Small machine shops still load lathes, presses and wash stations by hand. They need a floor-mounted six-axis industrial robot arm that picks up a workpiece, turns it to any attitude and sets it down in the next machine. The machines stand all round the arm, so it must have no blind sector. It runs continuously through the shifts, among coolant spray and metal dust.

The shops already have floor anchors, control cabinets and grippers, and the arm must suit all three. If the power fails, a loaded gripper must not sink onto a machine or a person. If the base rotation runs past its end, it must be caught mechanically.

| Need | Target or limit |
|---|---|
| Payload | 16 kg, centred on the tool axis, up to 80 mm in front of the tool face |
| Reach, base axis to wrist centre | 1100 mm |
| Base rotation | full circle |
| Wrist | both rolls at least ±300°, tilt at least ±110° |
| Speed | base, shoulder and elbow at least 160°/s; wrist axes at least 300°/s |
| Pose repeatability | ±0.1 mm |
| Loss of power | every axis holds the full load |
| Base overrun | caught at full speed and load |
| Mass with floor mounting | at most 150 kg |
| Foot | within 500 × 500 mm; supply connection may overhang 100 mm at the rear |
| Floor | four M16 anchors on a 394 mm square |
| Tool interface | ISO 9409-1-50-7-M6 |
| Supply | cabinet with six 400 V servo channels, 5130 W in all, and 24 V |
| Protection | IP65 |
| Volume | 400 a year |

The designer's answer:

**What each joint must hold**

1. *Lengths.* The shoulder stands 130 mm in front of the base axis. The link arm is 497 mm long and the forearm 475 mm. A2 stops 5° above level, so they reach 130 + 497 cos 5° + 475 = 1100 mm; a link arm of 495 mm would fall 2 mm short. Nearly equal links let the wrist fold back close to the column.

2. *Loads.* I budget 6 kg for the wrist, 17 kg for the arm with its motors (centre 0.1 m ahead of the elbow) and 10 kg for the link arm. The payload's centre lies 120 + 80 = 200 mm from the wrist centre.
   - Tilt A5: 16 × 9.81 × 0.20 = 31 N m, plus about 6 for the wrist itself. Roll A4 sees the same with the head bent square.
   - Elbow A3: 106 (payload) + 28 (wrist) + 17 (arm) = 151 N m.
   - Shoulder A2, at its lowest: 183 + 57 + 99 + 25 = 364 N m.

| Axis | Holds, N m | Reducer rated / peak, N m | Motor × ratio, before losses | Motor rpm at full speed |
|---|---|---|---|---|
| A1 | – | 265 / 660 | 4 × 120 = 480 | 4005 |
| A2 | 364 | 410 / 1030 | 4 × 121 = 484 | 3630 |
| A3 | 151 | 167 / 410 | 1.8 × 121 = 218 | 4033 |
| A4, A5 | 37 | 44 / 96 | 0.64 × 129 = 83 | 7540 |
| A6 | 0 | 22 / 43 | 0.45 × 80 = 36 | 6670 |

The motors of A1 to A3 may run to 5000 rpm, the others to 8000. A1 to A3 get cycloidal reducers, the wrist strain wave units. Their own main bearings carry the joints. Only the head has a further bearing, in the ear opposite its reducer.

**A full circle with the leads inside**

3. *Hollow A1.* A motor on the base axis would block the way of the twelve leads. It therefore stands beside the axis and drives a hollow reducer through gears of 21 and 69 teeth. The leads rise through a sleeve of 34 mm bore, and a loose loop in the base takes up the turn.

4. *Trailing stop.* A fixed peg and block would end the turn short of 360°. Here a peg under the column pushes a slider along a track, which allows ±185°. The slider then meets a steel tube, 15 × 1.5 mm. The drive's peak gives 660 / 0.106 = 6.2 kN, or 98 MPa in the tube's 64 mm². At 235 MPa the tube folds, with 15 kN. About 50 kg m² at 200°/s hold 305 J, which takes 20 mm of the 32 mm that the tube can give, if the drive is cut at the hit.

**One-sided link arm, with help for the shoulder**

5. *One side or two.* A forked link would have to straddle the elbow and its motor, 205 mm across. One hollow arm beside them is narrower and leaves the motor free. The price is torsion: 39 kg at 87 mm gives 33 N m, and the head bent outward adds 37. The walls are 10 mm so that the casting feeds from its hubs. Even an 80 × 60 mm box with such walls, smaller than the arm between its conduit openings, sees only 22 MPa at A2's peak. The stress at the openings and at the heel's slot is still to be worked out, against the casting's fatigue strength.

6. *Counterbalance.* A2's motor could hold 364 / 121 = 3.0 N m of its 4 N m, but shift after shift that leaves little for friction and acceleration. A larger motor would need more than the cabinet's 5130 W. An oil cylinder with a gas accumulator pulls on the link arm's heel instead: 201 mm² × 16 MPa = 3.2 kN, on a lever of 50 mm at the lowest position, or 160 N m. The motor then holds 1.7 N m. A2's reducer and brake can hold the load without this help.

**A light wrist with its backlash divided**

7. *Motors behind the elbow.* The A4 and A5 motors weigh 1.3 kg each. At the wrist they would add 12 N m to A3; behind the elbow they take off 4. The difference would use up A3's rating. The A6 motor sits inside the forearm.

8. *Reducers last.* A4 is driven by a shaft, spur gears and its reducer. A5's drive goes on through a tube in A4, mitre gears and a belt. A6's shaft runs inside that tube, to mitre gears, a belt and a second mitre pair. The reducers of A5 and A6 come after the mitre gears. Their 0.1 mm of backlash, at 15 mm radius, would move the payload's centre by 1.3 mm; divided by 80 it is 0.017 mm. The wrist axes are coupled as a result, and the controller must compensate.

**Leads and sealing**

9. *Unbroken leads.* Each motor has one power and one signal lead from the base. Those of A3 to A6 lie loose in two conduits, bores 19 and 15 mm, which bow out sideways at the elbow. Slit grommets seal the arm where they enter. Motors and reducers have O-rings, other machined joints a liquid gasket. Each lead runs unbroken to its motor, except those of A6, which also plug into a box on the arm.

**Foot and floor**

10. *Floor plate.* A 450 mm square plate, 20 mm thick, joins a narrower base to the given anchors. A2's peak of 1030 N m, the push of about 1.1 kN that goes with it at 323 mm height, and the overhanging weight tilt it with about 1500 N m, at most 2.7 kN on one anchor.

**Making 400 a year**

- Dies would hardly be used at this volume, and these hollow bodies would lose most of a solid block. They are sand cast, with 1.5° draft and 2.5 mm of stock on machined faces.
- Base and column: ductile iron, since no joint has to lift their weight. Link arm, arm housing, fork and head: A356, T6.
- Forearm tube: turned 6061. A4 ring and output flange: turned C45, for their small threads.
- Gears: 16MnCr5, hobbed and case-hardened. Shafts: 42CrMo4, with ground seats.
- Plates and lids: laser-cut.
- Bought: motors with brakes and resolvers, reducers, mitre gears, belts, bearings, couplings, seals and the counterbalance.

**Assembly and service**

1. Join the A1 reducer, column and base; set them on the plate; add the connection box.
2. Fit the A1 and A2 drives, the link arm, then the cylinder.
3. Build forearm, shafts, A4 and the elbow drive on the bench; bolt the arm to the link arm.
4. Set the fork's mitre gears with shims, fit the head and set its gears, then tighten the belts with eccentric rollers.
5. Pull the leads, fill with oil and grease, and master all axes.

To change the A6 motor, forearm and wrist come off as one. Six tie screws are reached in turn through a hole in the A4 flange.

**Check against the brief**

- Payload: met for static torque at A2, A4 and A5, on budgeted masses. At A3, 151 of 167 N m leaves under a tenth, so the masses must first be taken from the model; if they are higher, A3 needs a larger reducer. The tilting moments on the main bearings are to be tested.
- Reach: met, 1100 mm with A2 at the end of its range, 5° above level.
- Base rotation: met, 370°.
- Wrist: met, rolls ±350°, tilt ±125°.
- Speed: met, 180°/s at the slowest main axis, 350°/s at the slowest wrist axis.
- Repeatability: to be tested.
- Continuous running: not shown. Motor heat and the life of reducers, bearings and belts must be calculated for the shops' heaviest cycle.
- Loss of power: met. The brakes hold 600 N m at A1, 605 at A2, 302 at A3, 129 at A4 and A5, and 40 at A6.
- Base overrun: missed. The tube folds by 20 of its 32 mm if the drive is cut at the hit, but under the drive's full push it would need 305 / (15 - 6.2) = 35 mm. Both stop tubes must therefore be longer, and wider too, or they would bend over instead of folding; the base casting needs larger pockets for them. The sizes of tubes and pockets are still to be worked out, and the tubes tested with the drive still pushing.
- Mass: met by estimate, 132 kg.
- Foot: met for the plate, 450 mm square. The sockets, without the cabinet's plugs, overhang the allowed square by 71 mm, which leaves 29 mm for the plugs. The buyer must give their length; longer ones call for angled plugs or sockets set further in.
- Floor anchors: met, Ø18 holes on 394 mm.
- Tool interface: met, with recess, threads, pin hole and a rim of 63 mm; a tool that grips the rim would not fit one of 70 mm. The A6 mastering holes are 3 mm wide and end 1.5 mm from the rim's edge. Holes of 4 mm, set 0.5 mm further out, would leave only 0.5 mm there; the seal behind leaves no room further in.
- Supply: met, 5130 W at 400 V, and about 2.9 A at 24 V for the brakes and the resolver board. Whether the cabinet reads the board's RS-485 data and can compensate the coupled wrist axes is to be asked of the buyer.
- IP65: to be tested.
- Volume: met by the chosen processes; not costed.

One weak spot needs the cabinet's help: the buffers of A2, A3 and A5 stop an axis pushed by its drive, not a full-speed hit. The brief asks for such a catch at the base alone, so safety-rated axis limits in the cabinet must halt these three short of their buffers; whether the shops' cabinets have them is to be checked before release.

Weak spots I accept:
- A2 swings only 135°.
- Stop parts are renewed after a hit.
- Five fork screws need an offset key.

Still open: the conduits bend to a radius of about 45 mm at the ends of A3's range, so the life of the leads is to be tested. If the makers of leads and conduits don't allow that radius in motion, the bow at the elbow must be made wider.

To the buyer: the model that follows still has the short stop tubes. It must not be released before they are changed, the new tubes have passed their test and the cabinets' limits for A2, A3 and A5 are confirmed.

design.py (build123d, millimetres) builds the pieces and their assembly, and ends with product, the parts list, where each made piece names the folder of its shop programs. Its other words: bodies: what moves as one, the first standing still; joins: how the copies of a body hold; joints: a tree, each at 0 in the pose drawn; stops: copies that meet at the end of a range; loops: pins that close a linkage; couples: gears, screws, belts and cables; followers: pushed along until they touch; cables: drawn only; order: each copy with the way it comes from, and how far; show: about six seconds of the product at work; stands: false if it is held, hung or bolted down; mounted: what a wall, door or bench holds; pushed: stays until it is moved on; yearly: how many are made in a year; spec: the ratings, loads, sizes and flows of such a product; drives: what moves each axis; tools: tool points with their payload; tolerances: datums, sizes and fits that matter, by piece. Part 1 of 5:

FILE: design.py
"""Six-axis industrial robot arm, 16 kg at 1100 mm, on its floor plate."""

import math
from bisect import bisect
from dataclasses import dataclass
from functools import cache
from itertools import accumulate

from build123d import *


# ---------------------------------------------------------------- axes
SHOULDER_X, SHOULDER_Z = 130, 323
LINK_LENGTH = 497  # A2 stops 5 degrees above level, and the reach is still 1100
FOREARM_LENGTH, ELBOW_OFFSET = 475, 10
FLANGE_X = 120
A2_POSE, A3_POSE, A4_POSE, A5_POSE = -125.7, 110.2, 4, 18.5  # A2 from level, A3 from stretched
A1_RANGE, A2_RANGE, A4_RANGE, A5_RANGE, A6_RANGE = (-185, 185), (-140, -5), (-350, 350), (-125, 125), (-350, 350)
A3_RANGE = (-120, 155)
OVERRUN = 1  # degrees from the end of a range to its buffer

# ---------------------------------------------------------------- shop sizes
DRAFT = 1.5
STOCK = 2.5  # on machined faces of castings
LEAD = 0.5  # lead-in chamfers
BREAK = 0.35  # on the milled edges of the large castings; cut in their programs, and not drawn
TIGHT, EASY = 0.004, 0.01  # ground seats: k5 over size in bearings, g6 under size in hubs
BORED, MILLED_PLAY = 100, 0.02  # the boring head's largest size; larger seats are drawn to the middle of H7, and ground in iron, finish-milled and gauged in aluminium
BOND = 0.03  # play round an outer ring, for its retaining compound
PITCH = {3: 0.5, 4: 0.7, 5: 0.8, 6: 1, 8: 1.25, 10: 1.5, 12: 1.75, 16: 2}
FINE = {10: 1, 12: 1.5, 16: 1.5, 20: 1.5, 32: 1.5}  # plugs, glands and sockets
CLEAR = {3: 3.4, 4: 4.5, 5: 5.5, 6: 6.6, 8: 9, 12: 13.5}
HEAD = {3: 5.5, 4: 7, 5: 8.5, 6: 10, 8: 13, 10: 16}  # ISO 4762
GAUGE_REACH, SHORT_GAUGE_REACH = 18, 14.5  # from a mastering gauge's seat to its feeler at rest, which goes 4 further
PX, NX, PY, NY, PZ, NZ = (1, 0, 0), (-1, 0, 0), (0, 1, 0), (0, -1, 0), (0, 0, 1), (0, 0, -1)
UP = (Align.CENTER, Align.CENTER, Align.MIN)


def at(x, y, z, way=PZ):
    """A place whose z axis points along way."""
    return Location(Plane((x, y, z), x_dir=PY if way in (PX, NX) else PX, z_dir=way))


def polar(radius, angle):
    return radius * math.cos(math.radians(angle)), radius * math.sin(math.radians(angle))


def round_of(place, pcd, angles):
    return [place * Pos(*polar(pcd / 2, a)) for a in angles]


def circle_of(place, pcd, count, start=0):
    return round_of(place, pcd, [start + k * 360 / count for k in range(count)])


def lifted(places, height):
    return [place * Pos(0, 0, height) for place in places]


def flipped(places):
    return [place * Rot(180, 0, 0) for place in places]


def radial(angle, radius, z, aside=0):
    """A place that looks away from the z axis."""
    return Rot(0, 0, angle) * at(radius, aside, z, PX)


def across(y):
    """A sketch plane at y, whose x and y are the piece's x and z."""
    return Plane.XZ.offset(-y)


# ---------------------------------------------------------------- bought drives (insides
@dataclass(frozen=True)
class Servo:
    """Flange on z = 0, body above it, keyed shaft below."""
    side: float
    length: float
    pilot: float
    pcd: float
    screw: int
    shaft: float
    reach: float
    key: float
    ring: tuple  # O-ring in the flange
    rear_sockets: bool = False
    flange: float = 7

    def holes(self, place):
        return circle_of(place, self.pcd, 4, 45)

    def sockets(self):
        """Mouths of the power socket and of the resolver socket, which is a size smaller."""
        if self.rear_sockets:
            return [at(-14, y, self.length + 12) for y in (9, -9)]
        return [at(self.side / 2 + 14, y, self.length - 48, NZ) for y in (9, -9)]


@dataclass(frozen=True)
class Reducer:
    """The flange stands on z = 0; the output looks up, the input down."""
    flange: tuple  # diameter, thickness
    bolts: tuple  # circle, count, thread
    back: tuple  # diameter and depth below the flange
    front: tuple  # diameter and height of the nose
    output: tuple  # diameter and height of the output face
    output_bolts: tuple  # circle, count, thread
    inlet: tuple  # diameter, bore and lower end of the input
    dowel: tuple  # diameter, distance and angle of the dowel that clocks the output
    seal: tuple = ()  # shaft, outside and width of a shaft seal in the case
    grease: tuple = (0, ())  # circle and angles of the grease holes in its back

    def holes(self, place):
        return circle_of(place, *self.bolts[:2], 180 / self.bolts[1])

    def output_holes(self, place):
        return circle_of(place * Pos(0, 0, self.output[1]), *self.output_bolts[:2], 180 / self.output_bolts[1])

    def dowel_hole(self, place):
        return place * Pos(*polar(*self.dowel[1:]), self.output[1])

    def seal_seat(self, place):
        """It looks into the case: from the nose if the seal runs on the output, else from the back."""
        return place * (at(0, 0, self.front[1], NZ) if self.seal[0] == self.output[0] else at(0, 0, -self.back[1]))

    def grease_holes(self, place):
        return round_of(place * Pos(0, 0, -self.back[1]), *self.grease)


@dataclass(frozen=True)
class Roller:
    """A belt roller on an eccentric stud. The stud's foot stands on z = 0; a screw through it locks it."""
    d: float
    bore: float
    throw: float
    screw: int
    grip: float
    height: float
    width: float


LARGE_SERVO = Servo(86, 114, 70, 100, 6, 16, 32, 5, (74, 2))
ELBOW_SERVO = Servo(70, 118, 50, 80, 5, 14, 30, 5, (56, 2))
WRIST_SERVO = Servo(56, 110, 40, 63, 4, 9, 18, 3, (44, 1.5))
A6_SERVO = Servo(54, 92, 40, 63, 4, 9, 18, 3, (44, 1.5), rear_sockets=True)
A1_REDUCER = Reducer((181, 14), (168, 12, 6), (140, 16), (140, 38), (100, 42), (86, 8, 8), (58, 44, -26), (8, 43, 0), seal=(100, 120, 12))
A2_REDUCER = Reducer((180, 12), (168, 24, 6), (152, 25), (130, 33), (100, 37), (80, 12, 8), (28, 16, -38), (10, 26, 0), grease=(102, (90, 270)))
A3_REDUCER = Reducer((146, 10), (136, 24, 5), (124, 17), (104, 35), (84, 39), (62, 10, 8), (24, 14, -64), (6, 21.5, 0), seal=(24, 35, 7), grease=(100, (20, 250)))
A4_REDUCER = Reducer((93, 8), (84, 12, 3), (72, 25), (74, 15), (62, 19), (46, 8, 4), (34, 21, -31), (4, 23, 0), seal=(62, 70, 5))
A5_REDUCER = Reducer((93, 10), (82, 8, 5), (56, 10), (72, 27), (60, 38), (34, 10, 4), (8, 0, -22), (4, 25, 180))
A6_REDUCER = Reducer((79, 6), (71, 8, 4), (56, 19), (55, 16), (36, 19), (23, 8, 4), (18, 8, -24), (3, 15, 0))
A1_UNIT = at(0, 0, 154, NZ)  # in the column
A2_UNIT = at(0, 15, 0, NY)  # from the A2 axis
A3_UNIT = at(0, -29, 0, NY)  # from the A3 axis
A4_SEAT = 329  # along the forearm
A4_UNIT = at(A4_SEAT, 0, 0, PX)
A5_UNIT = at(0, 58, 0, NY)  # from the wrist centre
A6_SEAT = 87  # along the head
A6_UNIT = at(A6_SEAT, 0, 0, PX)
A1_CYCLOID, A2_RATIO, A3_RATIO, WAVE_RATIO = 36.57, 121, 121, 80
B6800, B6900, B6802, B686, B6808 = (10, 19, 5), (10, 22, 6), (15, 24, 5), (6, 13, 5), (40, 52, 7)


# ---------------------------------------------------------------- machined features
@dataclass
class Cut:
    """A feature cut at each of its places; a place lies on the finished face and looks at the tool."""
    kind: str
    name: str
    places: list
    d: float = 0
    depth: float = 0
    stock: float = 0  # metal above the place
    open: float = 0  # diameter that is free already, or that stays
    size: tuple = ()  # length, width and corner radius of an oblong; radius, half angle and width of an arc about the place
    through: bool = False
    pitch: float = 0
    lead: bool = False
    point: float = 140  # of the drill

    def drilled(self):
        """Diameter and full depth of the drilled hole."""
        if self.kind == "tap":
            return round(self.d - self.pitch, 1), self.depth + (0 if self.through else 2.5 * self.pitch)
        return (self.d - 0.2, self.depth + (0 if self.through else 1)) if self.kind == "ream" else (self.d, self.depth)

    def room(self):
        if self.kind == "arc":
            return Solid.extrude(Pos(0, 0, -self.depth) * arc_slot(*self.size), (0, 0, self.depth + self.stock))
        if self.size:
            outline = Face(Wire.make_rect(*self.size[:2]))
            outline = outline.fillet_2d(self.size[2], outline.vertices())
            return Solid.extrude(Pos(0, 0, -self.depth) * outline, (0, 0, self.depth + self.stock))
        if self.kind == "back":
            return spun([(self.open, -self.depth), (self.d, -self.depth), (self.d, -self.depth - self.stock), (self.open, -self.depth - self.stock)])
        if self.lead:
            return spun([(0, 0), (self.d + 2 * LEAD, 0), (self.d, -LEAD), (self.d, -self.depth), (0, -self.depth)])
        points = [(0, self.stock), (self.d, self.stock), (self.d, -self.depth)]
        if self.kind in ("face", "pocket", "seat", "undercut") or self.through:
            return spun(points + [(0, -self.depth)])
        d, depth = self.drilled()
        return spun(points + ([(d, -self.depth), (d, -depth)] if d < self.d else []) + [(0, -depth - d / 2 / math.tan(math.radians(self.point / 2)))])


def face_off(name, place, d=0, size=(), stock=STOCK + 0.5, open=0):
    return Cut("face", name, place if isinstance(place, list) else [place], d, 0, stock, open, size)


def pocket(name, place, d, depth, open=0, stock=0):
    return Cut("pocket", name, place if isinstance(place, list) else [place], d, depth, stock, open)


def seat(name, place, d, depth, open=0, lead=True):
    """A locating bore with a lead-in."""
    return Cut("seat", name, place if isinstance(place, list) else [place], d + MILLED_PLAY * (d > BORED), depth, 0, open, lead=lead)


def drill(name, places, d, depth, through=True, stock=0):
    return Cut("drill", name, places, d, depth, stock, through=through)


def tap(name, places, d, depth, through=False, fine=False, stock=0):
    return Cut("tap", name, places, d, depth, stock, through=through, pitch=(FINE if fine else PITCH)[d])


def port(name, places, depth, through=True):
    """For a taper plug DIN 906 M10 x 1, which needs no seat."""
    return tap(name, places, 10, depth, through, fine=True, stock=2)


def notch(name, place, stock=0):
    """The dimple that a gauge's feeler finds when the axis stands at its mastering angle."""
    return drill(name, [place], 3, 0.5, through=False, stock=stock)


def mouth(name, place, d, open):
    """The lead-in of a bore that is finished from its other end."""
    return [pocket(name, place, d - 1, 4, open), Cut("lead", name, [place], d, 4, lead=True)]


def clocking(reducer, place):
    """The press seat of the pin that clocks a reducer's output."""
    return ream("Reducer dowel", [reducer.dowel_hole(place) * Rot(180, 0, 0)], reducer.dowel[0], reducer.dowel[0])


def ream(name, places, d, depth, through=False):
    return Cut("ream", name, places, d, depth, through=through)


def collar_room(place, d):
    """Shuts in the collar of a diamond pin."""
    return pocket("Room for the pin's collar", place, round(1.4 * d), 1.1, d)


def sunk(name, places, screw, depth, length):
    """Counterbored holes for cap screws."""
    return [drill(name, places, CLEAR[screw], length), pocket(name + ", heads", places, HEAD[screw] + 0.5, depth, CLEAR[screw])]


def flat(name, d, z0, z1):
    """The driving flat of a shaft end, on its +x side; it runs out at z1."""
    return Cut("face", name, [at(flat_of(d), 0, (z0 + z1) / 2 + math.copysign(2, z1 - z0), PX)], stock=2, size=(d + 8, abs(z1 - z0) + 4, 4))


def flat_of(d):
    return d / 2 - (0.5 if d < 8 else 1)


def keyway(name, d, z, length):
    """DIN 6885, 3 x 3, on the +x side."""
    return Cut("key", name, [at(d / 2, 0, z, PX)], depth=1.8, size=(3, length, 1.499))


def machine(cuts):
    """Takes the features off the part that is being built."""
    if cuts:
        add([place * room for cut in cuts for room in [cut.room()] for place in cut.places], mode=Mode.SUBTRACT)


def spun(points):
    """A solid about z from (diameter, z) points."""
    return Solid.revolve(Face(Wire.make_polygon([(d / 2, 0, z) for d, z in points])), 360, Axis.Z)


def steps(z, *rounds):
    """(diameter, z) points of cylinders that follow each other from z, each given as (diameter, its end)."""
    points = []
    for d, end in rounds:
        points += [(d, end)] if (d, z) in points else [(d, z), (d, end)]
        z = end
    return points


@dataclass
class Turned:
    """Outside and bore as (diameter, z) points, both with z rising; every outside corner is broken."""
    outside: list
    inside: list = ()
    edge: float = LEAD

    def outline(self):
        corners = [Vector(d / 2, z) for d, z in [*self.outside, *(self.inside or [(0, self.outside[0][1]), (0, self.outside[-1][1])])[::-1]]]
        points = []
        for before, corner, after in zip(corners[-1:] + corners, corners, corners[1:] + corners[:1]):
            a, b = corner - before, after - corner
            if self.edge and corner.X > 0 and a.normalized().cross(b.normalized()).Z > 0.999:
                edge = min(self.edge, 0.4 * a.length, 0.4 * b.length)
                points += [corner - a.normalized() * edge, corner + b.normalized() * edge]
            else:
                points.append(corner)
        return [(round(2 * p.X, 3), round(p.Y, 3)) for p in points]


def turn(profile, place=Location()):
    """Revolves the profile into the part that is being built."""
    with BuildSketch(Plane(place * Plane.XZ.location)) as half:
        Polygon(*[(d / 2, z) for d, z in profile.outline()], align=None)
    revolve(half.sketch, Axis(place))


def turned_piece(profile, cuts=(), groove=None):
    with BuildPart() as piece:
        turn(profile)
        if groove:
            floor, start, width = groove
            add(spun([(floor, start), (floor + 10, start), (floor + 10, start + width), (floor, start + width)]), mode=Mode.SUBTRACT)
        machine(cuts)
    return piece.part


def cast_piece(skin, core, cuts):
    with BuildPart() as piece:
        add(skin)
        if core:
            add(core, mode=Mode.SUBTRACT)
        machine(cuts)
    return piece.part


def rounded(plane, points, radius):
    """A polygon with round corners on that plane."""
    with BuildSketch(plane) as shape:
        Polygon(*points, align=None)
        fillet(shape.vertices(), radius)
    return shape.sketch.face()


def oblong(plane, x0, x1, y0, y1, radius):
    return rounded(plane, [(x0, y0), (x1, y0), (x1, y1), (x0, y1)], radius)


def arc_slot(radius, half, width):
    """It lies across the x axis, and has round ends."""
    with BuildSketch() as slot:
        SlotArc(Edge.make_circle(radius, start_angle=-half, end_angle=half), width)
    return slot.sketch.face()


def arc_strip(inner, outer, length):
    """It lies across the x axis, and has parallel ends."""
    with BuildSketch() as strip:
        Circle(outer)
        Circle(inner, mode=Mode.SUBTRACT)
        Rectangle(2 * outer, length, align=(Align.MIN, Align.CENTER), mode=Mode.INTERSECT)
    return strip.sketch.face()


def drop(plane, first, second):
    """Two circles (x, y, radius) and their tangents."""
    a, b = Vector(*first[:2]), Vector(*second[:2])
    along, lean = (b - a).normalized(), math.degrees(math.acos((first[2] - second[2]) / (b - a).length))
    left, right = along.rotate(Axis.Z, lean), along.rotate(Axis.Z, -lean)
    return plane * Face(Wire([
        Edge.make_line(a + right * first[2], b + right * second[2]),
        Edge.make_three_point_arc(b + right * second[2], b + along * second[2], b + left * second[2]),
        Edge.make_line(b + left * second[2], a + left * first[2]),
        Edge.make_three_point_arc(a + left * first[2], a - along * first[2], a + right * first[2])]))


def ruled(*faces):
    return Solid.make_loft([face.outer_wire() for face in faces], ruled=True)


def lean(height):
    return abs(height) * math.tan(math.radians(DRAFT))


def oval(x, y0, y1, z0, z1, n):
    """A section across x whose halves lean in from the parting y = 0. n: 2 an ellipse, 6 nearly square."""
    z, half, edges = (z0 + z1) / 2, (z1 - z0) / 2, []
    for high in (y1, y0):
        turns = [k * math.pi / 400 for k in range(401)]
        rise = [abs(math.sin(t)) ** (2 / n) if 0 < k < 400 else 0 for k, t in enumerate(turns)]
        fine = [Vector(x, high * r, z + (half - lean(high) * r) * math.copysign(abs(math.cos(t)) ** (2 / n), math.cos(t))) for t, r in zip(turns, rise)]
        run = [0, *accumulate((b - a).length for a, b in zip(fine, fine[1:]))]
        spots = [(bisect(run, s := run[-1] * k / 12) - 1, s) for k in range(1, 12)]
        points = [fine[0], *(fine[i] + (fine[i + 1] - fine[i]) * ((s - run[i]) / (run[i + 1] - run[i])) for i, s in spots), fine[-1]]
        ways = [Vector(0, way * high, -lean(high)).normalized() * (run[-1] / 12) for way in (1, -1)]
        edges.append(Edge.make_spline(points, ways, parameters=list(range(13)), scale=False))
    return Wire(edges)


def even(rows, count):
    """Rows at even steps of x, on curves that pass through the given ones and never overshoot them."""
    rates = [[(v - u) / (b[0] - a[0]) for u, v in zip(a, b)] for a, b in zip(rows, rows[1:])]
    slopes = [rates[0], *([2 * p * q / (p + q) if p * q > 0 else 0 for p, q in zip(a, b)] for a, b in zip(rates, rates[1:])), rates[-1]]
    out = []
    for i in range(count):
        x = rows[0][0] + (rows[-1][0] - rows[0][0]) * i / (count - 1)
        k = min(bisect([r[0] for r in rows], x), len(rows) - 1) - 1
        h = rows[k + 1][0] - rows[k][0]
        t = (x - rows[k][0]) / h
        out.append([(1 + 2 * t) * (1 - t) ** 2 * a + t * (1 - t) ** 2 * h * p + t * t * (3 - 2 * t) * b + t * t * (t - 1) * h * q
                    for a, b, p, q in zip(rows[k], rows[k + 1], slopes[k], slopes[k + 1])])
    return out


def body(rows, count=12):
    """A smooth solid along x through rows (x, y0, y1, z0, z1, n)."""
    return Solid.make_loft([oval(*row) for row in even(rows, count)])


def barrel(x, z, radius, y0, y1):
    """A drum along y, drafted both ways from y = 0."""
    middle = [(2 * radius, 0)] if y0 < 0 < y1 else []
    return at(x, 0, z, PY) * spun([(0, y0), (2 * (radius - lean(y0)), y0), *middle, (2 * (radius - lean(y1)), y1), (0, y1)])


def beyond(place):
    """What lies past the stock on an end face that the parting y = 0 crosses: the stock thins by its draft."""
    with BuildSketch(Plane.XZ) as wedge:
        Polygon((-60, STOCK + 0.4 - lean(60)), (0, STOCK + 0.4), (60, STOCK + 0.4 - lean(60)), (60, 9), (-60, 9), align=None)
    return place * Solid.extrude(Pos(0, 60) * wedge.sketch.face(), (0, -120, 0))


def rod(place, d, z0, z1):
    return place * spun([(0, z0), (d, z0), (d, z1), (0, z1)])


# ---------------------------------------------------------------- floor plate and base (heights from the floor)
PLATE_SIDE, PLATE_T, PLATE_CORNER, PLATE_EDGE = 450, 20, 12, 0.5
ANCHOR_PITCH, ANCHOR_D = 394, 18
JACK_Y = 192
STUD_PITCH, STUD_TOP, STUD_LENGTH = 256, 58, 55
FOOT_SIDE, FOOT_CORNER, FOOT_TOP, FOOT_BLEND = 306, 35, 38, 7
GAUGE_PAD = (118, 138, -22, 22)  # on top of the gauge flat
RELIEF_WIDTH, RELIEF_TOP = 124, 28
CONE_FOOT_R, CONE_TOP_R, CONE_TOP = 162, 141, 112
NECK_R, NECK_ROOT, NECK_TOP = 98, 118, 131
BASE_WALL = 8
BASE_SEAT, BASE_DECK = 112, 98  # the A1 reducer stands on the deck
SPOUT_WIDTH, SPOUT_TOP = 120, 106
BOX_X, BOX_WIDTH, BOX_BOTTOM, BOX_TOP, BOX_WALL = -185, 150, 22, 146, 5
BOX_BACK = (-279, -247)  # at the bottom and at the top
PANEL_X, PANEL_Z, PANEL_WIDTH, PANEL_HEIGHT, PANEL_T, PANEL_WING = -297, 68, 104, 68, 2, 14
BOARD_SIZE, BOARD_Z, BOARD_HOLES, STANDOFF = (100, 66), 103, (92, 58), 8
INPUT_X, INPUT_Y, INPUT_PITCH, SUPPLY_X = -30, 28, 22, 45  # the plugs on the board
SLEEVE_D, SLEEVE_TOP, SLEEVE_RING_Z = 40, 222, 119
WINDOW_SIZE, WINDOW_Z, WINDOW_WALL = (70, 36, 9), 49, 14  # the cables' way into the box
# A1 turns more than once round, so its stop trails: a hardened peg under the column pushes a slider along its track and against a steel tube.
# The tube bears the drive's peak torque (6 kN) unharmed. At full speed and load (305 J), with the drive cut, it folds up, with about 15 kN and 26 at most, by 20 of the 32 that it can give
PEG_CIRCLE, PEG_BEARING, A1_PEG_SIZE, A1_PEG_DEPTH = 103, -45, (14, 36), 27
TRACK = Rot(0, 0, PEG_BEARING + 180) * Pos(0, 0, 127)
TRACK_R, TRACK_WIDTH, TRACK_DEPTH, TRACK_END, TRACK_FLOOR = 108, 18, 15, 35, 56
CRUSH_D, CRUSH_WALL, CRUSH_LENGTH, CRUSH_R, CRUSH_ANGLE, CRUSH_ROOM = 15, 1.5, 48, 106, 45, 24  # the room is wide enough for the folds
SLIDER_PLAY, NOSE_WIDTH, NOSE_R, NOSE_HEIGHT = 0.1, 16, 111, 14
SLIDER_SWING = round(A1_RANGE[1] + OVERRUN - 180 + math.degrees(math.asin((A1_PEG_SIZE[0] + NOSE_WIDTH) / 2 / PEG_CIRCLE)), 1)
KEEPER_R, KEEPER_LENGTH, KEEPER_T, KEEPER_HOLES = (NOSE_R + 0.5, 131), 130, 5, [polar(124, angle) for angle in (-22, 0, 22)]
GAUGE_CIRCLE, GAUGE_BEARING, GAUGE_POST = 128, 85, 138  # A1 is mastered at 0
DRAIN_BEARING, DRAIN_R, DRAIN_Z, DRAIN_WELL = 90, 147, 104.5, 44  # from under the A1 reducer

STUDS = [at(x * STUD_PITCH / 2, y * STUD_PITCH / 2, FOOT_TOP) for x in (1, -1) for y in (1, -1)]
BASE_DOWELS = [at(side * 142, side * 96, PLATE_T) for side in (1, -1)]
BOX_SCREWS = [at(BOX_X, y, z, NX) for y in (62, -62) for z in (38, 132)]
BOX_GRIP = 60
BOARD = at(BOX_X - STANDOFF, 0, BOARD_Z, NX)
BOARD_POSTS = [BOARD * Pos(x * BOARD_HOLES[0] / 2, y * BOARD_HOLES[1] / 2) for x in (1, -1) for y in (1, -1)]
EARTH = at(BOX_X, 44, 50, NX)
PANEL = at(PANEL_X, 0, PANEL_Z, NX)
PANEL_CORNERS = [(x, y) for x in (44, -44) for y in (26, -26)]
PANEL_SCREWS = [PANEL * Pos(x, y) for x, y in PANEL_CORNERS]
MOTOR_SOCKET, SIGNAL_SOCKET = (-15, 0, 32), (22, 0, 16)  # x, y, thread
WINDOW = at(BOX_X, 0, WINDOW_Z, NX)
DECK_SCREWS = lifted(A1_REDUCER.output_holes(A1_UNIT), BASE_SEAT - BASE_DECK)
SLEEVE_SCREWS = circle_of(at(0, 0, BASE_DECK, NZ), 56, 3)
BASE_PLUG = at(5, -122, 111.5)
KEEPER_SCREWS = [TRACK * Pos(*hole) for hole in KEEPER_HOLES]
CRUSH_SEATS = [TRACK * Rot(0, 0, side * CRUSH_ANGLE) * Pos(CRUSH_R, 0) * Rot(0, 0, side * 90) for side in (1, -1)]  # x runs along each tube, away from the slider
A1_NOTCH = at(*polar(GAUGE_CIRCLE, GAUGE_BEARING), GAUGE_POST)
DRAIN = radial(DRAIN_BEARING, DRAIN_R, DRAIN_Z)
NECK_HOLE = radial(-43, NECK_R, 125)
PLATE_CUTS = [
    tap("Stud threads", lifted(STUDS, PLATE_T - FOOT_TOP), 12, PLATE_T, through=True),
    seat("Dowel holes", BASE_DOWELS, 10, 15, lead=False),
    tap("Jacking threads", [at(0, side * JACK_Y, PLATE_T) for side in (1, -1)], 12, PLATE_T, through=True)]
BASE_CUTS = [
    face_off("Feet", at(-15, 0, PLATE_T, NZ), size=(380, 350, 30), stock=4.5),
    ream("Dowel holes", flipped(BASE_DOWELS), 10, 10),
    collar_room(flipped(BASE_DOWELS)[1], 10),
    face_off("Underside of the deck", at(0, 0, BASE_DECK, NZ), 112, open=36),
    tap("Sleeve threads", SLEEVE_SCREWS, 4, 8),
    face_off("Neck", at(0, 0, NECK_TOP), 210, stock=BOX_TOP - NECK_TOP, open=136),
    pocket("Room for the reducer", at(0, 0, NECK_TOP), 146, NECK_TOP - BASE_SEAT - 3, open=36),
    seat("Reducer seat", at(0, 0, BASE_SEAT + 3), A1_REDUCER.output[0], 3, open=36),
    pocket("Room for the sleeve", at(0, 0, BASE_SEAT), 46, BASE_SEAT - BASE_DECK + 1, open=34),
    drill("Reducer screws", DECK_SCREWS, CLEAR[8], BASE_SEAT - BASE_DECK + 6),
    clocking(A1_REDUCER, A1_UNIT),
    drill("Oil well", [at(*polar(DRAIN_WELL, DRAIN_BEARING), BASE_SEAT)], 5, BASE_SEAT - DRAIN_Z, through=False),
    notch("A1 notch", A1_NOTCH, 1),
    face_off("Washer seats", STUDS, 28),
    face_off("Plug seat", BASE_PLUG, 22, stock=6),
    tap("Core vent", [BASE_PLUG], 10, 9, through=True, fine=True),
    face_off("Box face", at(BOX_X, 0, (BOX_BOTTOM + BOX_TOP) / 2, NX), size=(180, 160, 12), stock=4.5),
    Cut("pocket", "Cable window", [WINDOW], depth=WINDOW_WALL + 1, size=WINDOW_SIZE),
    tap("Box threads", BOX_SCREWS, 6, 14, through=True),
    tap("Board threads", lifted(BOARD_POSTS, -STANDOFF), 3, 7),
    tap("Earth thread", [EARTH], 5, 9)]
TRACK_CUTS = [
    Cut("arc", "Keeper face", [TRACK], stock=NECK_TOP - TRACK.position.Z, size=(117.5, TRACK_END, 40)),
    Cut("arc", "Track", [TRACK], depth=TRACK_DEPTH, size=(TRACK_R, TRACK_END, TRACK_WIDTH)),
    *[Cut("pocket", "Room for a stop tube", [place * Pos(-2, 0)], depth=TRACK_DEPTH, stock=NECK_TOP - TRACK.position.Z, size=(CRUSH_LENGTH + 4, CRUSH_ROOM, 4)) for place in CRUSH_SEATS],
    tap("Keeper threads", KEEPER_SCREWS, 6, 12.5)]
BASE_JIG = [
    drill("Stud holes", STUDS, CLEAR[12], FOOT_TOP - PLATE_T),
    port("Oil drain", [DRAIN], 10, through=False),
    drill("Oil way", [DRAIN], 8, DRAIN_R - DRAIN_WELL + 2, through=False),
    Cut("drill", "Tommy hole", [NECK_HOLE], 8, 8, stock=4, point=118)]
BOX_CUTS = [
    face_off("Joint face", at(BOX_X, 0, (BOX_BOTTOM + BOX_TOP) / 2, PX), size=(180, 160, 12)),
    drill("Screw holes", flipped(BOX_SCREWS), CLEAR[6], BOX_GRIP + 1),
    face_off("Plate face", PANEL, size=(130, 90, 12)),
    face_off("Screw heads", lifted(BOX_SCREWS, BOX_GRIP), 12, stock=34),
    tap("Plate threads", PANEL_SCREWS, 4, 8)]


def floor_plate_blank():
    with BuildSketch() as blank:
        RectangleRounded(PLATE_SIDE, PLATE_SIDE, PLATE_CORNER)
        with GridLocations(ANCHOR_PITCH, ANCHOR_PITCH, 2, 2):
            Circle(ANCHOR_D / 2, mode=Mode.SUBTRACT)
    return blank.sketch.face()


def make_floor_plate():
    with BuildPart() as plate:
        extrude(floor_plate_blank(), PLATE_T)
        chamfer(plate.edges().filter_by(Plane.XY), PLATE_EDGE)
        machine(PLATE_CUTS)
    return plate.part


@cache
def base_skin():
    low = PLATE_T - STOCK
    with BuildPart() as skin:
        with BuildSketch(Plane.XZ) as cone:
            Polygon((0, low), (CONE_FOOT_R + 1.5, low), (CONE_FOOT_R + 1, FOOT_TOP - 3), (CONE_TOP_R, CONE_TOP), (NECK_R + 0.4, NECK_ROOT),
                    (NECK_R - 0.3, BOX_TOP), (0, BOX_TOP), align=None)
            fillet(cone.vertices().filter_by_position(Axis.Y, CONE_TOP - 1, NECK_ROOT + 1), 8)
        revolve(axis=Axis.Z)
        with BuildSketch(Plane.XY.offset(low)) as foot:
            Rectangle(FOOT_SIDE, FOOT_SIDE)
            chamfer(foot.vertices(), FOOT_CORNER)
        with BuildSketch(Plane.XZ) as blend:  # from the cone into the foot's corners
            with BuildLine():
                RadiusArc((CONE_FOOT_R + 4.5, FOOT_TOP + 1.5), (CONE_FOOT_R - 1.6, FOOT_TOP + 6), FOOT_BLEND)
                Polyline((CONE_FOOT_R - 1.6, FOOT_TOP + 6), (CONE_FOOT_R - 4, FOOT_TOP + 1.5), (CONE_FOOT_R + 4.5, FOOT_TOP + 1.5))
            make_face()
        with BuildPart():
            revolve(blend.sketch, Axis.Z)
            extrude(foot.sketch, FOOT_TOP, taper=DRAFT, mode=Mode.INTERSECT)
        extrude(oblong(Plane.XY.offset(CONE_TOP - 4), *GAUGE_PAD, 3), NECK_ROOT - CONE_TOP + 3.5, taper=DRAFT)
        for angle in range(45, 360, 90):  # room for the spanner behind each stud
            add(Rot(0, 0, angle) * ruled(oblong(Plane.XY.offset(FOOT_TOP), 151, 200, -26, 26, 6), oblong(Plane.XY.offset(NECK_ROOT), 137, 200, -32, 32, 6)), mode=Mode.SUBTRACT)
        add(ruled(oblong(Plane.XY.offset(70), 146, 180, -24, 24, 3), oblong(Plane.XY.offset(NECK_ROOT), 136, 180, -26, 26, 3)), mode=Mode.SUBTRACT)  # gauge flat
        extrude(foot.sketch, FOOT_TOP + 1.6 - low, taper=DRAFT)
        add(ruled(oblong(Plane.XY.offset(low), BOX_X + 4, -100, -SPOUT_WIDTH / 2 - 2, SPOUT_WIDTH / 2 + 2, 3),
                  oblong(Plane.XY.offset(SPOUT_TOP), BOX_X + 4, -100, -SPOUT_WIDTH / 2, SPOUT_WIDTH / 2, 3)))
        add(ruled(oblong(Plane.XY.offset(low), BOX_X - 4.3, BOX_X + 14, -BOX_WIDTH / 2 - 1, BOX_WIDTH / 2 + 1, 3),
                  oblong(Plane.XY.offset(BOX_TOP), BOX_X - 1.8, BOX_X + 11, -BOX_WIDTH / 2 + 2, BOX_WIDTH / 2 - 2, 3)))  # wall for the box
        for y in (45, -45):  # gussets
            add(ruled(oblong(Plane.XY.offset(SPOUT_TOP - 1), BOX_X + 4, -136, y - 4.5, y + 4.5, 2), oblong(Plane.XY.offset(BOX_TOP - 2), BOX_X + 4, BOX_X + 14, y - 3.4, y + 3.4, 2)))
        for outline in (TRACK * arc_slot(115, TRACK_END, 38), *[place * oblong(Plane.XY, -CRUSH_LENGTH / 2, CRUSH_LENGTH / 2 + 11, -19, 19, 12) for place in CRUSH_SEATS]):
            extrude(Pos(0, 0, -19) * outline, 19 + STOCK, dir=PZ, taper=DRAFT)
        add(A1_NOTCH * spun([(0, -26), (18, -26), (14, 0), (0, 0)]))
        add(Rot(0, 0, DRAIN_BEARING) * ruled(oblong(Plane.XY.offset(DRAIN_Z - 20), 120, DRAIN_R + 0.5, -11, 11, 3), oblong(Plane.XY.offset(DRAIN_Z + 10), 120, DRAIN_R - 0.3, -10, 10, 3)))
    return skin.part


@cache
def base_core():
    low, roof = PLATE_T - STOCK - 1, CONE_TOP - BASE_WALL
    with BuildPart() as core:
        with BuildSketch(Plane.XZ) as room:
            Polygon((0, low), (CONE_FOOT_R - 14, low), (CONE_FOOT_R - 18, FOOT_TOP), (CONE_TOP_R - 10, roof), (NECK_R - 12, roof + 5), (70, BASE_DECK - STOCK), (0, BASE_DECK - STOCK), align=None)
            fillet(room.vertices().filter_by_position(Axis.Y, roof - 1, roof + 6), 6)
        revolve(axis=Axis.Z)
        add(spun([(0, 90), (35, 90), (35, BASE_SEAT + 5), (141, BASE_SEAT + 5), (141, BOX_TOP + 1), (0, BOX_TOP + 1)]))
        add(Rot(0, 0, DRAIN_BEARING) * Solid.extrude(oblong(Plane.XY.offset(BASE_DECK - STOCK), DRAIN_WELL, DRAIN_R, -9, 9, 1), (0, 0, 20)), mode=Mode.SUBTRACT)  # rib round the oil way
        extrude(TRACK * Pos(0, 0, -TRACK_DEPTH - BASE_WALL) * arc_slot(CRUSH_R, TRACK_FLOOR, 32), BASE_WALL, dir=PZ, mode=Mode.SUBTRACT)  # floor of the track
        for angle in (0, 90, 270):  # reliefs between the feet
            add(Rot(0, 0, angle) * ruled(oblong(Plane.XY.offset(low), 100, 170, -RELIEF_WIDTH / 2 - 14, RELIEF_WIDTH / 2 + 14, 2), oblong(Plane.XY.offset(RELIEF_TOP), 100, 170, -RELIEF_WIDTH / 2, RELIEF_WIDTH / 2, 2)))
        extrude(oblong(Plane.YZ.offset(BOX_X + WINDOW_WALL), -52, 52, 28, SPOUT_TOP - BASE_WALL, 8), 70, dir=PX)
        extrude(oblong(Plane.YZ.offset(BOX_X - 8), -32, 32, WINDOW_Z - 15, WINDOW_Z + 15, 8), 30, dir=PX)  # cable window
    return core.part


def make_base_frame():
    return cast_piece(base_skin(), base_core(), BASE_CUTS + TRACK_CUTS + BASE_JIG)


SLIDER_R = (TRACK_R - TRACK_WIDTH / 2 + SLIDER_PLAY, TRACK_R + TRACK_WIDTH / 2 - SLIDER_PLAY)
SLIDER_NOSE = (SLIDER_R[0], NOSE_R, NOSE_WIDTH)
SLIDER_HEIGHTS = (TRACK_DEPTH - 0.2, TRACK_DEPTH + NOSE_HEIGHT)  # of foot and nose


def slider_foot():
    """Each of its ends meets a stop tube squarely."""
    slant = CRUSH_ANGLE - SLIDER_SWING
    apex = Vector(CRUSH_LENGTH / 2 / math.sin(math.radians(slant)), 0)
    with BuildSketch() as foot:
        Circle(SLIDER_R[1])
        Circle(SLIDER_R[0], mode=Mode.SUBTRACT)
        Polygon(apex, *[apex + polar(TRACK_R, side * slant) for side in (-1, 1)], align=None, mode=Mode.INTERSECT)
    return foot.sketch.face()


def make_stop_slider():
    with BuildPart() as slider:
        for outline, height in zip((slider_foot(), arc_strip(*SLIDER_NOSE)), SLIDER_HEIGHTS):
            extrude(outline, height, dir=PZ)
    return slider.part


def make_stop_tube():
    with BuildPart() as tube:
        with BuildSketch():
            Circle(CRUSH_D / 2)
            Circle(CRUSH_D / 2 - CRUSH_WALL, mode=Mode.SUBTRACT)
        extrude(amount=CRUSH_LENGTH)
    return tube.part


def make_stop_keeper():
    with BuildPart() as keeper:
        with BuildSketch() as outline:
            add(arc_strip(*KEEPER_R, KEEPER_LENGTH))
            fillet(outline.vertices(), 3)
            with Locations(KEEPER_HOLES):
                Circle(CLEAR[6] / 2, mode=Mode.SUBTRACT)
        extrude(amount=KEEPER_T)
    return keeper.part


def box_block(wall):
    """The sloped box, or with a wall the room in it."""
    front, slope = BOX_X + STOCK + bool(wall), math.atan2(BOX_BACK[1] - BOX_BACK[0], BOX_TOP - BOX_BOTTOM)
    with BuildPart() as block:
        with BuildSketch(Plane.YZ.offset(front)):
            with Locations((0, (BOX_BOTTOM + BOX_TOP) / 2)):
                RectangleRounded(BOX_WIDTH + 2 - 2 * wall, BOX_TOP - BOX_BOTTOM + 2 - 2 * wall, 7)
        extrude(amount=-110, taper=DRAFT)
        split(bisect_by=Plane((BOX_BACK[0] + wall, 0, BOX_BOTTOM), z_dir=(math.cos(slope), 0, -math.sin(slope))))
        fillet(block.faces().sort_by(Axis.X)[0].edges(), 3.5)
    return block.part


@cache
def box_skin():
    with BuildPart() as skin:
        add(box_block(0))
        extrude(oblong(Plane(PANEL * Pos(0, 0, STOCK)), -PANEL_WIDTH / 2 + 2, PANEL_WIDTH / 2 - 2, -PANEL_HEIGHT / 2, PANEL_HEIGHT / 2, 5), -46, taper=-DRAFT)
    return skin.part


@cache
def box_core():
    with BuildPart() as core:
        add(box_block(BOX_WALL))
        extrude(oblong(Plane(PANEL * Pos(0, 0, STOCK + 1)), -38, 38, -23, 23, 8), -50, taper=-DRAFT)
        for place in BOX_SCREWS:  # corner bosses
            y, z = place.position.Y, place.position.Z
            y1, z1 = y + math.copysign(20, y), z + math.copysign(24, z - BOARD_Z)
            y0, z0 = y - math.copysign(8, y), z - math.copysign(8, z - BOARD_Z)
            extrude(oblong(Plane.YZ.offset(BOX_X + 5), *sorted((y0, y1)), *sorted((z0, z1)), 7), 100, dir=NX, mode=Mode.SUBTRACT)
    return core.part


def make_connection_box():
    return cast_piece(box_skin(), box_core(), BOX_CUTS)


PANEL_HOLES = [*[(x, y, d + 0.3) for x, y, d in (MOTOR_SOCKET, SIGNAL_SOCKET)], *[(x, y, CLEAR[4]) for x, y in PANEL_CORNERS]]
WING_HOLE = (22, 8, 4)  # above and below the middle, distance from the face, diameter


def make_connector_plate():
    half, t = PANEL_WIDTH / 2 + 1, PANEL_T
    with BuildPart() as plate:
        with BuildSketch(Plane.XZ) as channel:
            Polygon((-half - t, -PANEL_WING), (-half, -PANEL_WING), (-half, 0), (half, 0), (half, -PANEL_WING), (half + t, -PANEL_WING), (half + t, t), (-half - t, t), align=None)
            fillet(channel.vertices().group_by(Axis.Y)[1], t)
            fillet(channel.vertices().group_by(Axis.Y)[-1], 2 * t)
        extrude(amount=PANEL_HEIGHT / 2, both=True)
        for x, y, d in PANEL_HOLES:
            with Locations((x, y, t)):
                Hole(d / 2, t)
        add([rod(at(0, side * WING_HOLE[0], -WING_HOLE[1], PX), WING_HOLE[2], -PANEL_WIDTH, PANEL_WIDTH) for side in (1, -1)], mode=Mode.SUBTRACT)  # for the leads' ties
    return plate.part


def make_resolver_board():
    with BuildPart() as board:
        with BuildSketch():
            Rectangle(*BOARD_SIZE)
            with GridLocations(*BOARD_HOLES, 2, 2):
                Circle(1.6, mode=Mode.SUBTRACT)
        extrude(amount=1.6)
    return board.part


# A1's oil is kept in by the seal in its reducer's nose and by this sleeve, with an O-ring in the reducer's bore below and a shaft seal in the column above
SLEEVE = Turned(steps(BASE_DECK - 4, (66, BASE_DECK), (A1_REDUCER.inlet[1] - 0.1, SLEEVE_RING_Z + 6), (SLEEVE_D - 0.05, SLEEVE_TOP)), steps(BASE_DECK - 4, (34, SLEEVE_TOP)), 1)
SLEEVE_GROOVE = (A1_REDUCER.inlet[1] - 3, SLEEVE_RING_Z - 1.5, 3)  # floor, start, width
SLEEVE_CUTS = [drill("Screw holes", lifted(SLEEVE_SCREWS, 4), CLEAR[4], 4)]


def make_cable_sleeve():
    return turned_piece(SLEEVE, SLEEVE_CUTS, SLEEVE_GROOVE)


# ---------------------------------------------------------------- rotating column (heights from the floor)
RING_R, RING_BOTTOM, RING_TOP = 118, 169, 219
SKIRT_R, SKIRT_BOTTOM, LUG_BOTTOM = 110, 142, 145
CHAMBER_R, CHAMBER_Z = 104, (177, 204)
FEED_BEARINGS, FEED_PAD = (-72, 69), (86, 26)  # the pads' distance from A1, and half their width
LEDGE_Y, LEDGE_Z = -105, (180, 204)
HOUSING_R, HOUSING_Y = 96, (-2, 45)
WEB_ROWS = [(172, 50, 101, -22, 50), (200, 30, 122, -16, 56), (228, 26, 160, -5, 52), (256, 33, 192, -1, 47), (284, 44, 214, 0, 44)]  # z, outline
GUSSET_ROWS = [(178, 92, 106, -38, -26), (221, 80, 200, -40, 0), (231, 84, 212, -40, 0)]  # from the ring up to the front buffer of A2
MOTOR_DECK, WEB_WALL, WEB_ROOF_R = 222, 11, HOUSING_R + 1
MOTOR_PAD_CORNERS = (24, 17)  # toward A1, where the cutter has little room, and outward; they enclose the threads of the A1 motor
A1_MODULE, A1_TEETH, A1_MESH = 1.5, (69, 21), 120  # the pinion stands at this angle
A1_CENTRES = A1_MODULE * sum(A1_TEETH) / 2
A1_MOTOR = Pos(*polar(A1_CENTRES, A1_MESH), MOTOR_DECK) * Rot(0, 0, A1_MESH)
SHOULDER = Pos(SHOULDER_X, 0, SHOULDER_Z)
A2_MOTOR = SHOULDER * at(0, 58, 0, PY) * Rot(0, 0, 180)
PIVOT_X, PIVOT_Z, PEDESTAL_Y, ROD_Y = -33, 307, (-63, -10), -95
POST_Y, BUSH_LENGTH = (-62, -36), 20  # the trunnion turns in two bushes
ACCUMULATOR = at(-131, 15, 315, NY)
ACCUMULATOR_D, ACCUMULATOR_LENGTH, STEM = 86, 94, 17  # the stem reaches through its post, and has the oil port
BRACKET_SCREWS = [at(x, LEDGE_Y, 192, NY) for x in (-124, -102)]
COLUMN_CLAMP = at(-71, LEDGE_Y, 192, NY)
INNER_CLAMP = at(-40, -85, RING_TOP) * Rot(0, 0, 180)
FILLER = at(76, -56, MOTOR_DECK)
SLEEVE_SEAL = at(0, 0, CHAMBER_Z[1], NZ)
TOP_LUG = SHOULDER * Rot(0, -92, 0)
BUFFER_D, BUFFER_H = 30, 15
ANVIL_X, ANVIL_Y, ANVIL_Z = 62, -24, (-72, 75)  # the flats on the link arm's front and back that meet the buffers squarely
A2_STOPS = [SHOULDER * Rot(0, end + side * OVERRUN, 0) * at(ANVIL_X, ANVIL_Y, z - side * BUFFER_H, (0, 0, side)) for end, z, side in zip(A2_RANGE[::-1], ANVIL_Z, (1, -1))]
PAD_R, PAD_ANGLES = 116, [quarter + side * 17.5 for quarter in (-45, 45, 135, 225) for side in (1, -1)]
SKIRT_PADS = [radial(angle, PAD_R, 156) for angle in PAD_ANGLES]  # for the blocks that narrow the range of A1; they meet the slider as the peg does
A1_PEG = at(*polar(PEG_CIRCLE, PEG_BEARING), SKIRT_BOTTOM, NZ)
A1_GAUGE = A1_NOTCH * Pos(0, 0, GAUGE_REACH + 2)
A2_GAUGE_R, A2_MASTER = 107, -90
A2_GAUGE = TOP_LUG * at(A2_GAUGE_R, 13, 0, PY)
LEVEL_PLUG = radial(105, RING_R, 187)  # halfway up the centre gear
EYEBOLTS = [at(70, 28, 424), at(-127, 27, 364)]  # for DIN 580 M12 (shank 20.5, collar 30), above the centre of mass and on either side of it
EYEBOLT_BOSS, EYEBOLT_DEPTH = 31, 24
A2_PORTS = round_of(A2_MOTOR, *A2_REDUCER.grease)  # above and below the motor: fresh grease goes in at the lower, the old comes out at the upper
A2_BACK_GAP = 0.3  # the seat's floor lies close behind the reducer, so the grease goes through it and not from port to port
A2_FLOOR = SHOULDER * A2_UNIT * Pos(0, 0, -A2_REDUCER.back[1] - A2_BACK_GAP)
A2_FLOOR_T = A2_MOTOR.position.Y - A2_FLOOR.position.Y
HARNESS_FOOT, HARNESS_BEARING = 37, 186
HARNESS_SCREW = at(*polar(HARNESS_FOOT, HARNESS_BEARING), RING_TOP)
PLATE_PAD = (-61, 41, 174, 210)  # for the type plate: bearing, half its width, bottom, top
A1_SEAT = seat("A1 reducer seat", A1_UNIT, A1_REDUCER.back[0], 25, open=134)
A2_SEATS = [seat("A2 reducer seat", SHOULDER * A2_UNIT, A2_REDUCER.back[0], A2_REDUCER.back[1] + A2_BACK_GAP, open=60),
            seat("A2 motor pilot, in line with the reducer", A2_FLOOR, LARGE_SERVO.pilot, A2_FLOOR_T + 4, open=64, lead=False)]

COLUMN_CUTS = [
    face_off("Skirt", at(0, 0, SKIRT_BOTTOM, NZ), 236, stock=6),
    ream("Stop peg", [A1_PEG], A1_PEG_SIZE[0], A1_PEG_DEPTH),
    pocket("Room for the A1 reducer", at(0, 0, SKIRT_BOTTOM, NZ), 186, A1_UNIT.position.Z - SKIRT_BOTTOM, open=132),
    A1_SEAT,
    tap("A1 reducer threads", A1_REDUCER.holes(A1_UNIT), 6, 14),
    face_off("Sleeve boss", SLEEVE_SEAL, 58, open=38),
    seat("Sleeve seal", SLEEVE_SEAL, 52, 7, open=38),
    pocket("Room for the sleeve", SLEEVE_SEAL, 44, MOTOR_DECK + 3 - CHAMBER_Z[1], open=38),
    face_off("A1 motor face", A1_MOTOR * Pos(2, 0), 112, open=32),
    seat("A1 motor pilot", A1_MOTOR, LARGE_SERVO.pilot, 4, open=36),
    pocket("Room for the pinion", A1_MOTOR, 42, MOTOR_DECK - CHAMBER_Z[1] + 1, open=36),
    tap("A1 motor threads", LARGE_SERVO.holes(A1_MOTOR), 6, 11),
    face_off("Filler seat", FILLER, 26),
    tap("Oil filler", [FILLER], 12, MOTOR_DECK - CHAMBER_Z[1], through=True, fine=True),
    face_off("A1 gauge seat", A1_GAUGE, 13, stock=LEDGE_Z[1] + 2 - A1_GAUGE.position.Z),
    tap("A1 gauge", flipped(lifted([A1_GAUGE], SKIRT_BOTTOM - A1_GAUGE.position.Z)), 6, A1_GAUGE.position.Z - SKIRT_BOTTOM, through=True),
    *[cut for place in EYEBOLTS for cut in (face_off("Eyebolt seat", place, EYEBOLT_BOSS + 1), tap("Eyebolt thread", [place], 12, EYEBOLT_DEPTH))],
    face_off("Shoulder rim", SHOULDER * at(0, HOUSING_Y[0], 0, NY), 194, open=170),
    pocket("Room for the A2 reducer", SHOULDER * at(0, HOUSING_Y[0], 0, NY), 182, A2_UNIT.position.Y - HOUSING_Y[0], open=144),
    *A2_SEATS,
    tap("A2 reducer threads", A2_REDUCER.holes(SHOULDER * A2_UNIT), 6, 15),
    face_off("Pedestal", at(PIVOT_X, PEDESTAL_Y[0], PIVOT_Z, NY), 48),
    face_off("Pedestal, under the circlip", at(PIVOT_X, PEDESTAL_Y[1], PIVOT_Z, PY), 48),
    seat("Pedestal bushes", at(PIVOT_X, PEDESTAL_Y[0], PIVOT_Z, NY), 23, PEDESTAL_Y[1] - PEDESTAL_Y[0] + 1),
    Cut("lead", "Pedestal bushes", [at(PIVOT_X, PEDESTAL_Y[1], PIVOT_Z, PY)], 23, 4, lead=True),
    face_off("Accumulator seat", ACCUMULATOR, 44),
    tap("Accumulator thread", [ACCUMULATOR], 20, 15, through=True, fine=True),
    face_off("Bracket face", at(-103, LEDGE_Y, 192, NY), size=(88, 48, 8), stock=20),
    tap("Bracket and clamp threads", [*BRACKET_SCREWS, COLUMN_CLAMP], 6, 13),
    face_off("A2 motor face", A2_MOTOR, 132, open=56),
    Cut("lead", "A2 motor pilot", [A2_MOTOR], LARGE_SERVO.pilot, 4, lead=True),
    tap("A2 motor threads", LARGE_SERVO.holes(A2_MOTOR), 6, 11),
    port("A2 grease ports", A2_PORTS, A2_FLOOR_T),
    face_off("A2 gauge seat", A2_GAUGE, 13, stock=15),
    tap("A2 gauge", [A2_GAUGE], 6, A2_GAUGE.position.Y - HOUSING_Y[0], through=True)]
COLUMN_JIG = [
    tap("Buffer threads", A2_STOPS, 8, 12),
    tap("Inner clamp thread", [INNER_CLAMP], 5, 8),
    tap("Harness clamp thread", [HARNESS_SCREW], 6, 9),
    tap("Range block threads", SKIRT_PADS, 6, 9),
    Cut("drill", "Pin holes", [SKIRT_PADS[0] * Pos(6.5, 0), radial(-93, RING_R - 0.5, 191)], 3, 4, stock=1, point=118),
    port("Oil level", [LEVEL_PLUG], RING_R - CHAMBER_R + 1)]


def shoulder_web(wall=0):
    return Solid.make_loft([oblong(Plane.XY.offset(z), x0 + wall, x1 - 2 * wall, y0 + wall, y1 - wall, 12 - wall / 2).outer_wire() for z, x0, x1, y0, y1 in WEB_ROWS])


def motor_pad(z, half):
    """The outline of the A1 motor's pad; its outer side stands back from the ring's edge."""
    with BuildSketch(Plane.XY.offset(z)) as pad:
        with Locations((-0.5, 0)):
            Rectangle(2 * half - 1, 2 * half)
        for side, radius in zip((0, -1), MOTOR_PAD_CORNERS):
            fillet(pad.vertices().group_by(Axis.X)[side], radius)
    return pad.sketch.face()


@cache
def column_skin():
    with BuildPart() as skin:
        with BuildSketch(Plane.XZ) as ring:
            Polygon((0, SKIRT_BOTTOM - 2), (SKIRT_R - 1, SKIRT_BOTTOM - 2), (SKIRT_R, RING_BOTTOM), (RING_R - 1, RING_BOTTOM), (RING_R + 0.3, LEDGE_Z[1]), (RING_R - 0.2, RING_TOP), (0, RING_TOP), align=None)
            fillet(ring.vertices().sort_by(Axis.X)[-2], 5)
        revolve(axis=Axis.Z)
        with BuildSketch(Plane.XY.offset(RING_BOTTOM + 1)):  # lugs
            with PolarLocations(RING_R - 12.5, 4):
                RectangleRounded(19, 40, 2)
            with Locations([Rot(0, 0, angle) * Pos(PAD_R - 7, 0) for angle in PAD_ANGLES]):
                RectangleRounded(14, 21, 2)
        extrude(amount=LUG_BOTTOM - RING_BOTTOM - 1, taper=DRAFT)
        add(A1_PEG * spun([(0, -30), (21.2, -30), (20, 2), (0, 2)]))
        add(Rot(0, 0, GAUGE_BEARING) * ruled(*[drop(Plane.XY.offset(z), (RING_R - 12, 0, radius + 1), (GAUGE_CIRCLE, 0, radius)) for z, radius in ((SKIRT_BOTTOM, 8), (LEDGE_Z[1], 9.6))]))
        bearing, half, low, high = PLATE_PAD
        add(spun([(0, low), (2 * RING_R + 1.2, low), (2 * RING_R + 2.8, LEDGE_Z[1]), (2 * RING_R + 2.4, high), (0, high)]) & Rot(0, 0, bearing) * ruled(
            *[oblong(Plane.XY.offset(z), 100, 130, lean(z - LEDGE_Z[1]) - half, half - lean(z - LEDGE_Z[1]), 1) for z in (low, LEDGE_Z[1], high)]))
        extrude(rounded(Plane.XY.offset(LEDGE_Z[1]), [(-40, 70), (-90, 70), (-165, 34), (-165, -70), (-137, LEDGE_Y - STOCK), (-40, LEDGE_Y - STOCK)], 8), LEDGE_Z[0] - LEDGE_Z[1], taper=DRAFT)
        add(A1_MOTOR * ruled(motor_pad(-10, 46), motor_pad(STOCK, 45)))
        add(FILLER * spun([(0, -6), (26, -6), (22, STOCK), (0, STOCK)]))
        # shoulder housing on its web
        with BuildSketch(Plane(SHOULDER.position)) as drum:
            Polygon((0, HOUSING_Y[0] - STOCK), (HOUSING_R, HOUSING_Y[0] - STOCK), (HOUSING_R, HOUSING_Y[1] + 3), (62, 55), (60, 58 + STOCK), (0, 58 + STOCK), align=None)
            fillet(drum.vertices().group_by(Axis.X)[-1].sort_by(Axis.Y)[-1], 6)
        revolve(axis=Axis(SHOULDER.position, PY))
        add(shoulder_web())
        add(ruled(*[oblong(Plane.XY.offset(z), *outline, 4) for z, *outline in GUSSET_ROWS], A2_STOPS[0] * oblong(Plane.XY, -34, 16, -16, 22, 4)))
        add(TOP_LUG * ruled(oblong(Plane.YZ.offset(HOUSING_R - 4), HOUSING_Y[0], 27, -14, 14, 4), oblong(Plane.YZ.offset(HOUSING_R + 21), HOUSING_Y[0], 24, -9, 9, 4)))
        add(A2_STOPS[1] * ruled(*[oblong(Plane.XY.offset(z), x0, x1, -42, y1, 5) for z, x0, x1, y1 in ((0, -34, 16, 16), (-15, -44, 14, 15), (-29, -62, -26, -16))]))  # the back buffer's corbel
        add(EYEBOLTS[0] * spun([(0, -48), (EYEBOLT_BOSS + 2, -48), (EYEBOLT_BOSS, STOCK), (0, STOCK)]))
        add(rod(SHOULDER * at(0, HOUSING_Y[0] - STOCK, 0, NY), 2 * HOUSING_R + 4, 0, 45), mode=Mode.SUBTRACT)
        # posts of the counterbalance
        add(ruled(*[oblong(Plane.XY.offset(z), PIVOT_X - half, PIVOT_X + half, POST_Y[0] - grown, POST_Y[1] + grown, 4) for z, half, grown in ((RING_TOP - 6, 29, 1.8), (PIVOT_Z, 20, 0))]))
        add(rod(at(PIVOT_X, 0, PIVOT_Z, PY), 42, PEDESTAL_Y[0] - STOCK, PEDESTAL_Y[1] + STOCK))
        x, y, z = ACCUMULATOR.position
        extrude(rounded(across(y - STOCK), [(x - 30, LEDGE_Z[1] - 14), (x + 36, LEDGE_Z[1] - 14), (x + 30, z + 46), (x - 28, z + 46)], 12), 15 + STOCK, dir=PY)
        add(EYEBOLTS[1] * spun([(0, -38), (12, -38), (EYEBOLT_BOSS, -26), (EYEBOLT_BOSS, STOCK), (0, STOCK)]))
    return skin.part


@cache
def column_core():
    with BuildPart() as core:
        with BuildSketch(Plane.XZ) as room:
            Polygon((0, SKIRT_BOTTOM - 3), (90, SKIRT_BOTTOM - 3), (90, 151.5), (67, 151.5), (67, CHAMBER_Z[0]), (CHAMBER_R, CHAMBER_Z[0]), (CHAMBER_R, CHAMBER_Z[1]), (0, CHAMBER_Z[1]), align=None)
            fillet(room.vertices().group_by(Axis.X)[-1], 6)
        revolve(axis=Axis.Z)
        for angle in FEED_BEARINGS:  # pads that lead the melt from the deck's risers down to the reducer's seat
            extrude(Rot(0, 0, angle) * oblong(Plane.XY.offset(CHAMBER_Z[0]), FEED_PAD[0], RING_R, -FEED_PAD[1], FEED_PAD[1], 6), CHAMBER_Z[1] - CHAMBER_Z[0], dir=PZ, mode=Mode.SUBTRACT)
        add(SLEEVE_SEAL * spun([(0, -1), (57, -1), (55, 2), (0, 2)]), mode=Mode.SUBTRACT)
        add(rod(Location(), 39, CHAMBER_Z[0], MOTOR_DECK + 4))
        add(rod(A1_MOTOR, 37, -30, 4))
        with BuildPart():  # the web is hollow under the housing, whose wall keeps A1's oil room from the A2 reducer
            add(shoulder_web(WEB_WALL))
            add(rod(SHOULDER * at(0, 0, 0, PY), 2 * WEB_ROOF_R, -30, 70), mode=Mode.SUBTRACT)
            split(bisect_by=Plane.XY.offset(CHAMBER_Z[1] - 4))
        floor = A2_FLOOR.position.Y - STOCK - 0.5
        add(SHOULDER * at(0, 0, 0, PY) * spun([(0, -6), (176, -6), (176, 12), (146, 12), (146, floor), (64, floor), (64, 62), (0, 62)]))
    return core.part


def make_rotating_column():
    return cast_piece(column_skin(), column_core(), COLUMN_CUTS + COLUMN_JIG)


CONDUIT_D, INNER_CONDUIT_D, SHORT_CONDUIT_D = 24, 19, 18
BRACKET_T, BRACKET_GRIP = 12, 10.5
EYE = at(-151, LEDGE_Y - BRACKET_T / 2, 307, NX)
EYE_D, EYE_WIDTH = 42, 20
BRACKET_CUTS = [
    face_off("Foot", at(-113, LEDGE_Y, 190, PY), size=(70, 50, 10)),
    face_off("Screw seats", lifted(BRACKET_SCREWS, BRACKET_GRIP), 13),
    drill("Screw holes", lifted(BRACKET_SCREWS, BRACKET_GRIP), CLEAR[6], BRACKET_GRIP),
    pocket("Conduit bore", EYE * Pos(0, 0, EYE_WIDTH / 2), CONDUIT_D + 0.5, EYE_WIDTH + 2, stock=2)]


@cache
def bracket_skin():
    x, y, z = EYE.position
    outline = [(-134, 181), (-92, 181), (-92, 206), (-100, 226), (-100, 276), (x + 9, z - 15), (x - 9, z - 15), (x - 9, z - 25), (-125, 266), (-125, 226), (-134, 206)]
    with BuildPart() as skin:
        with BuildSketch(across(y)) as stem:
            Polygon(*outline, align=None)
            fillet(stem.vertices(), 3.5)
        extrude(amount=BRACKET_T / 2, both=True, taper=2)
        extrude(oblong(across(y), -133, -93, 182, 206, 3), -BRACKET_T / 2 - STOCK, taper=2)
        add(EYE * Rot(0, 0, 90) * spun([(0, -EYE_WIDTH / 2 - 1), (EYE_D - 4, -EYE_WIDTH / 2), (EYE_D, -EYE_WIDTH / 2 + 2), (EYE_D, EYE_WIDTH / 2 - 2), (EYE_D - 4, EYE_WIDTH / 2), (0, EYE_WIDTH / 2 + 1)]))
    return skin.part


def make_conduit_bracket():
    return cast_piece(bracket_skin(), None, BRACKET_CUTS)


# ---------------------------------------------------------------- link arm (x from A2 to A3, z to its back)
LINK_PARTING, LINK_TOP = -53, -128
LINK_WALL = 10  # thick enough to be fed from the hubs
LINK_ROWS = [  # x, front and back at the parting, front at the top
    (0, -76, 76, -72), (60, -70, 69, -64), (120, -59, 59, -51), (190, -54, 55, -41), (270, -53, 56, -35), (350, -51, 59, -35), (410, -54, 62, -42), (455, -61, 65, -55), (LINK_LENGTH, -66, 66, -62)]
LINK_ROOF = [  # x, crown, front crease, height 80 in front of the middle
    (-90, -70, -50, -58), (20, -96, -48, -76), (130, -121, -34, -88), (240, -124, -13, -102), (350, -124, -6, -104), (460, -116, -10, -106), (570, -104, -10, -98)]
LINK_INNER = [(85, -6.5), (200, -30), (330, -49.5)]  # x, y of the inner face
HEEL_X, HEEL_Z, HEEL_R, HEEL_Y, HEEL_SLOT = 25, 61, 20, -121, 18
HEEL_TAIL = (120, 28, 16)
HEEL_ROOM = [(-20, 42), (38, 42), (50, 54), (84, 64), (84, 100), (-20, 100)]  # no more than eye and rod sweep, so the outer cheek stays short
HEEL_SHOULDER = 40  # ISO 7379 12 x 40, M10
SHOULDER_FLOOR, ELBOW_FLOOR = -41.5, -84
SHOULDER_CAP, ELBOW_CAP = 100, 84
CLAMP_Y, CLAMP_PITCH = -124, 46
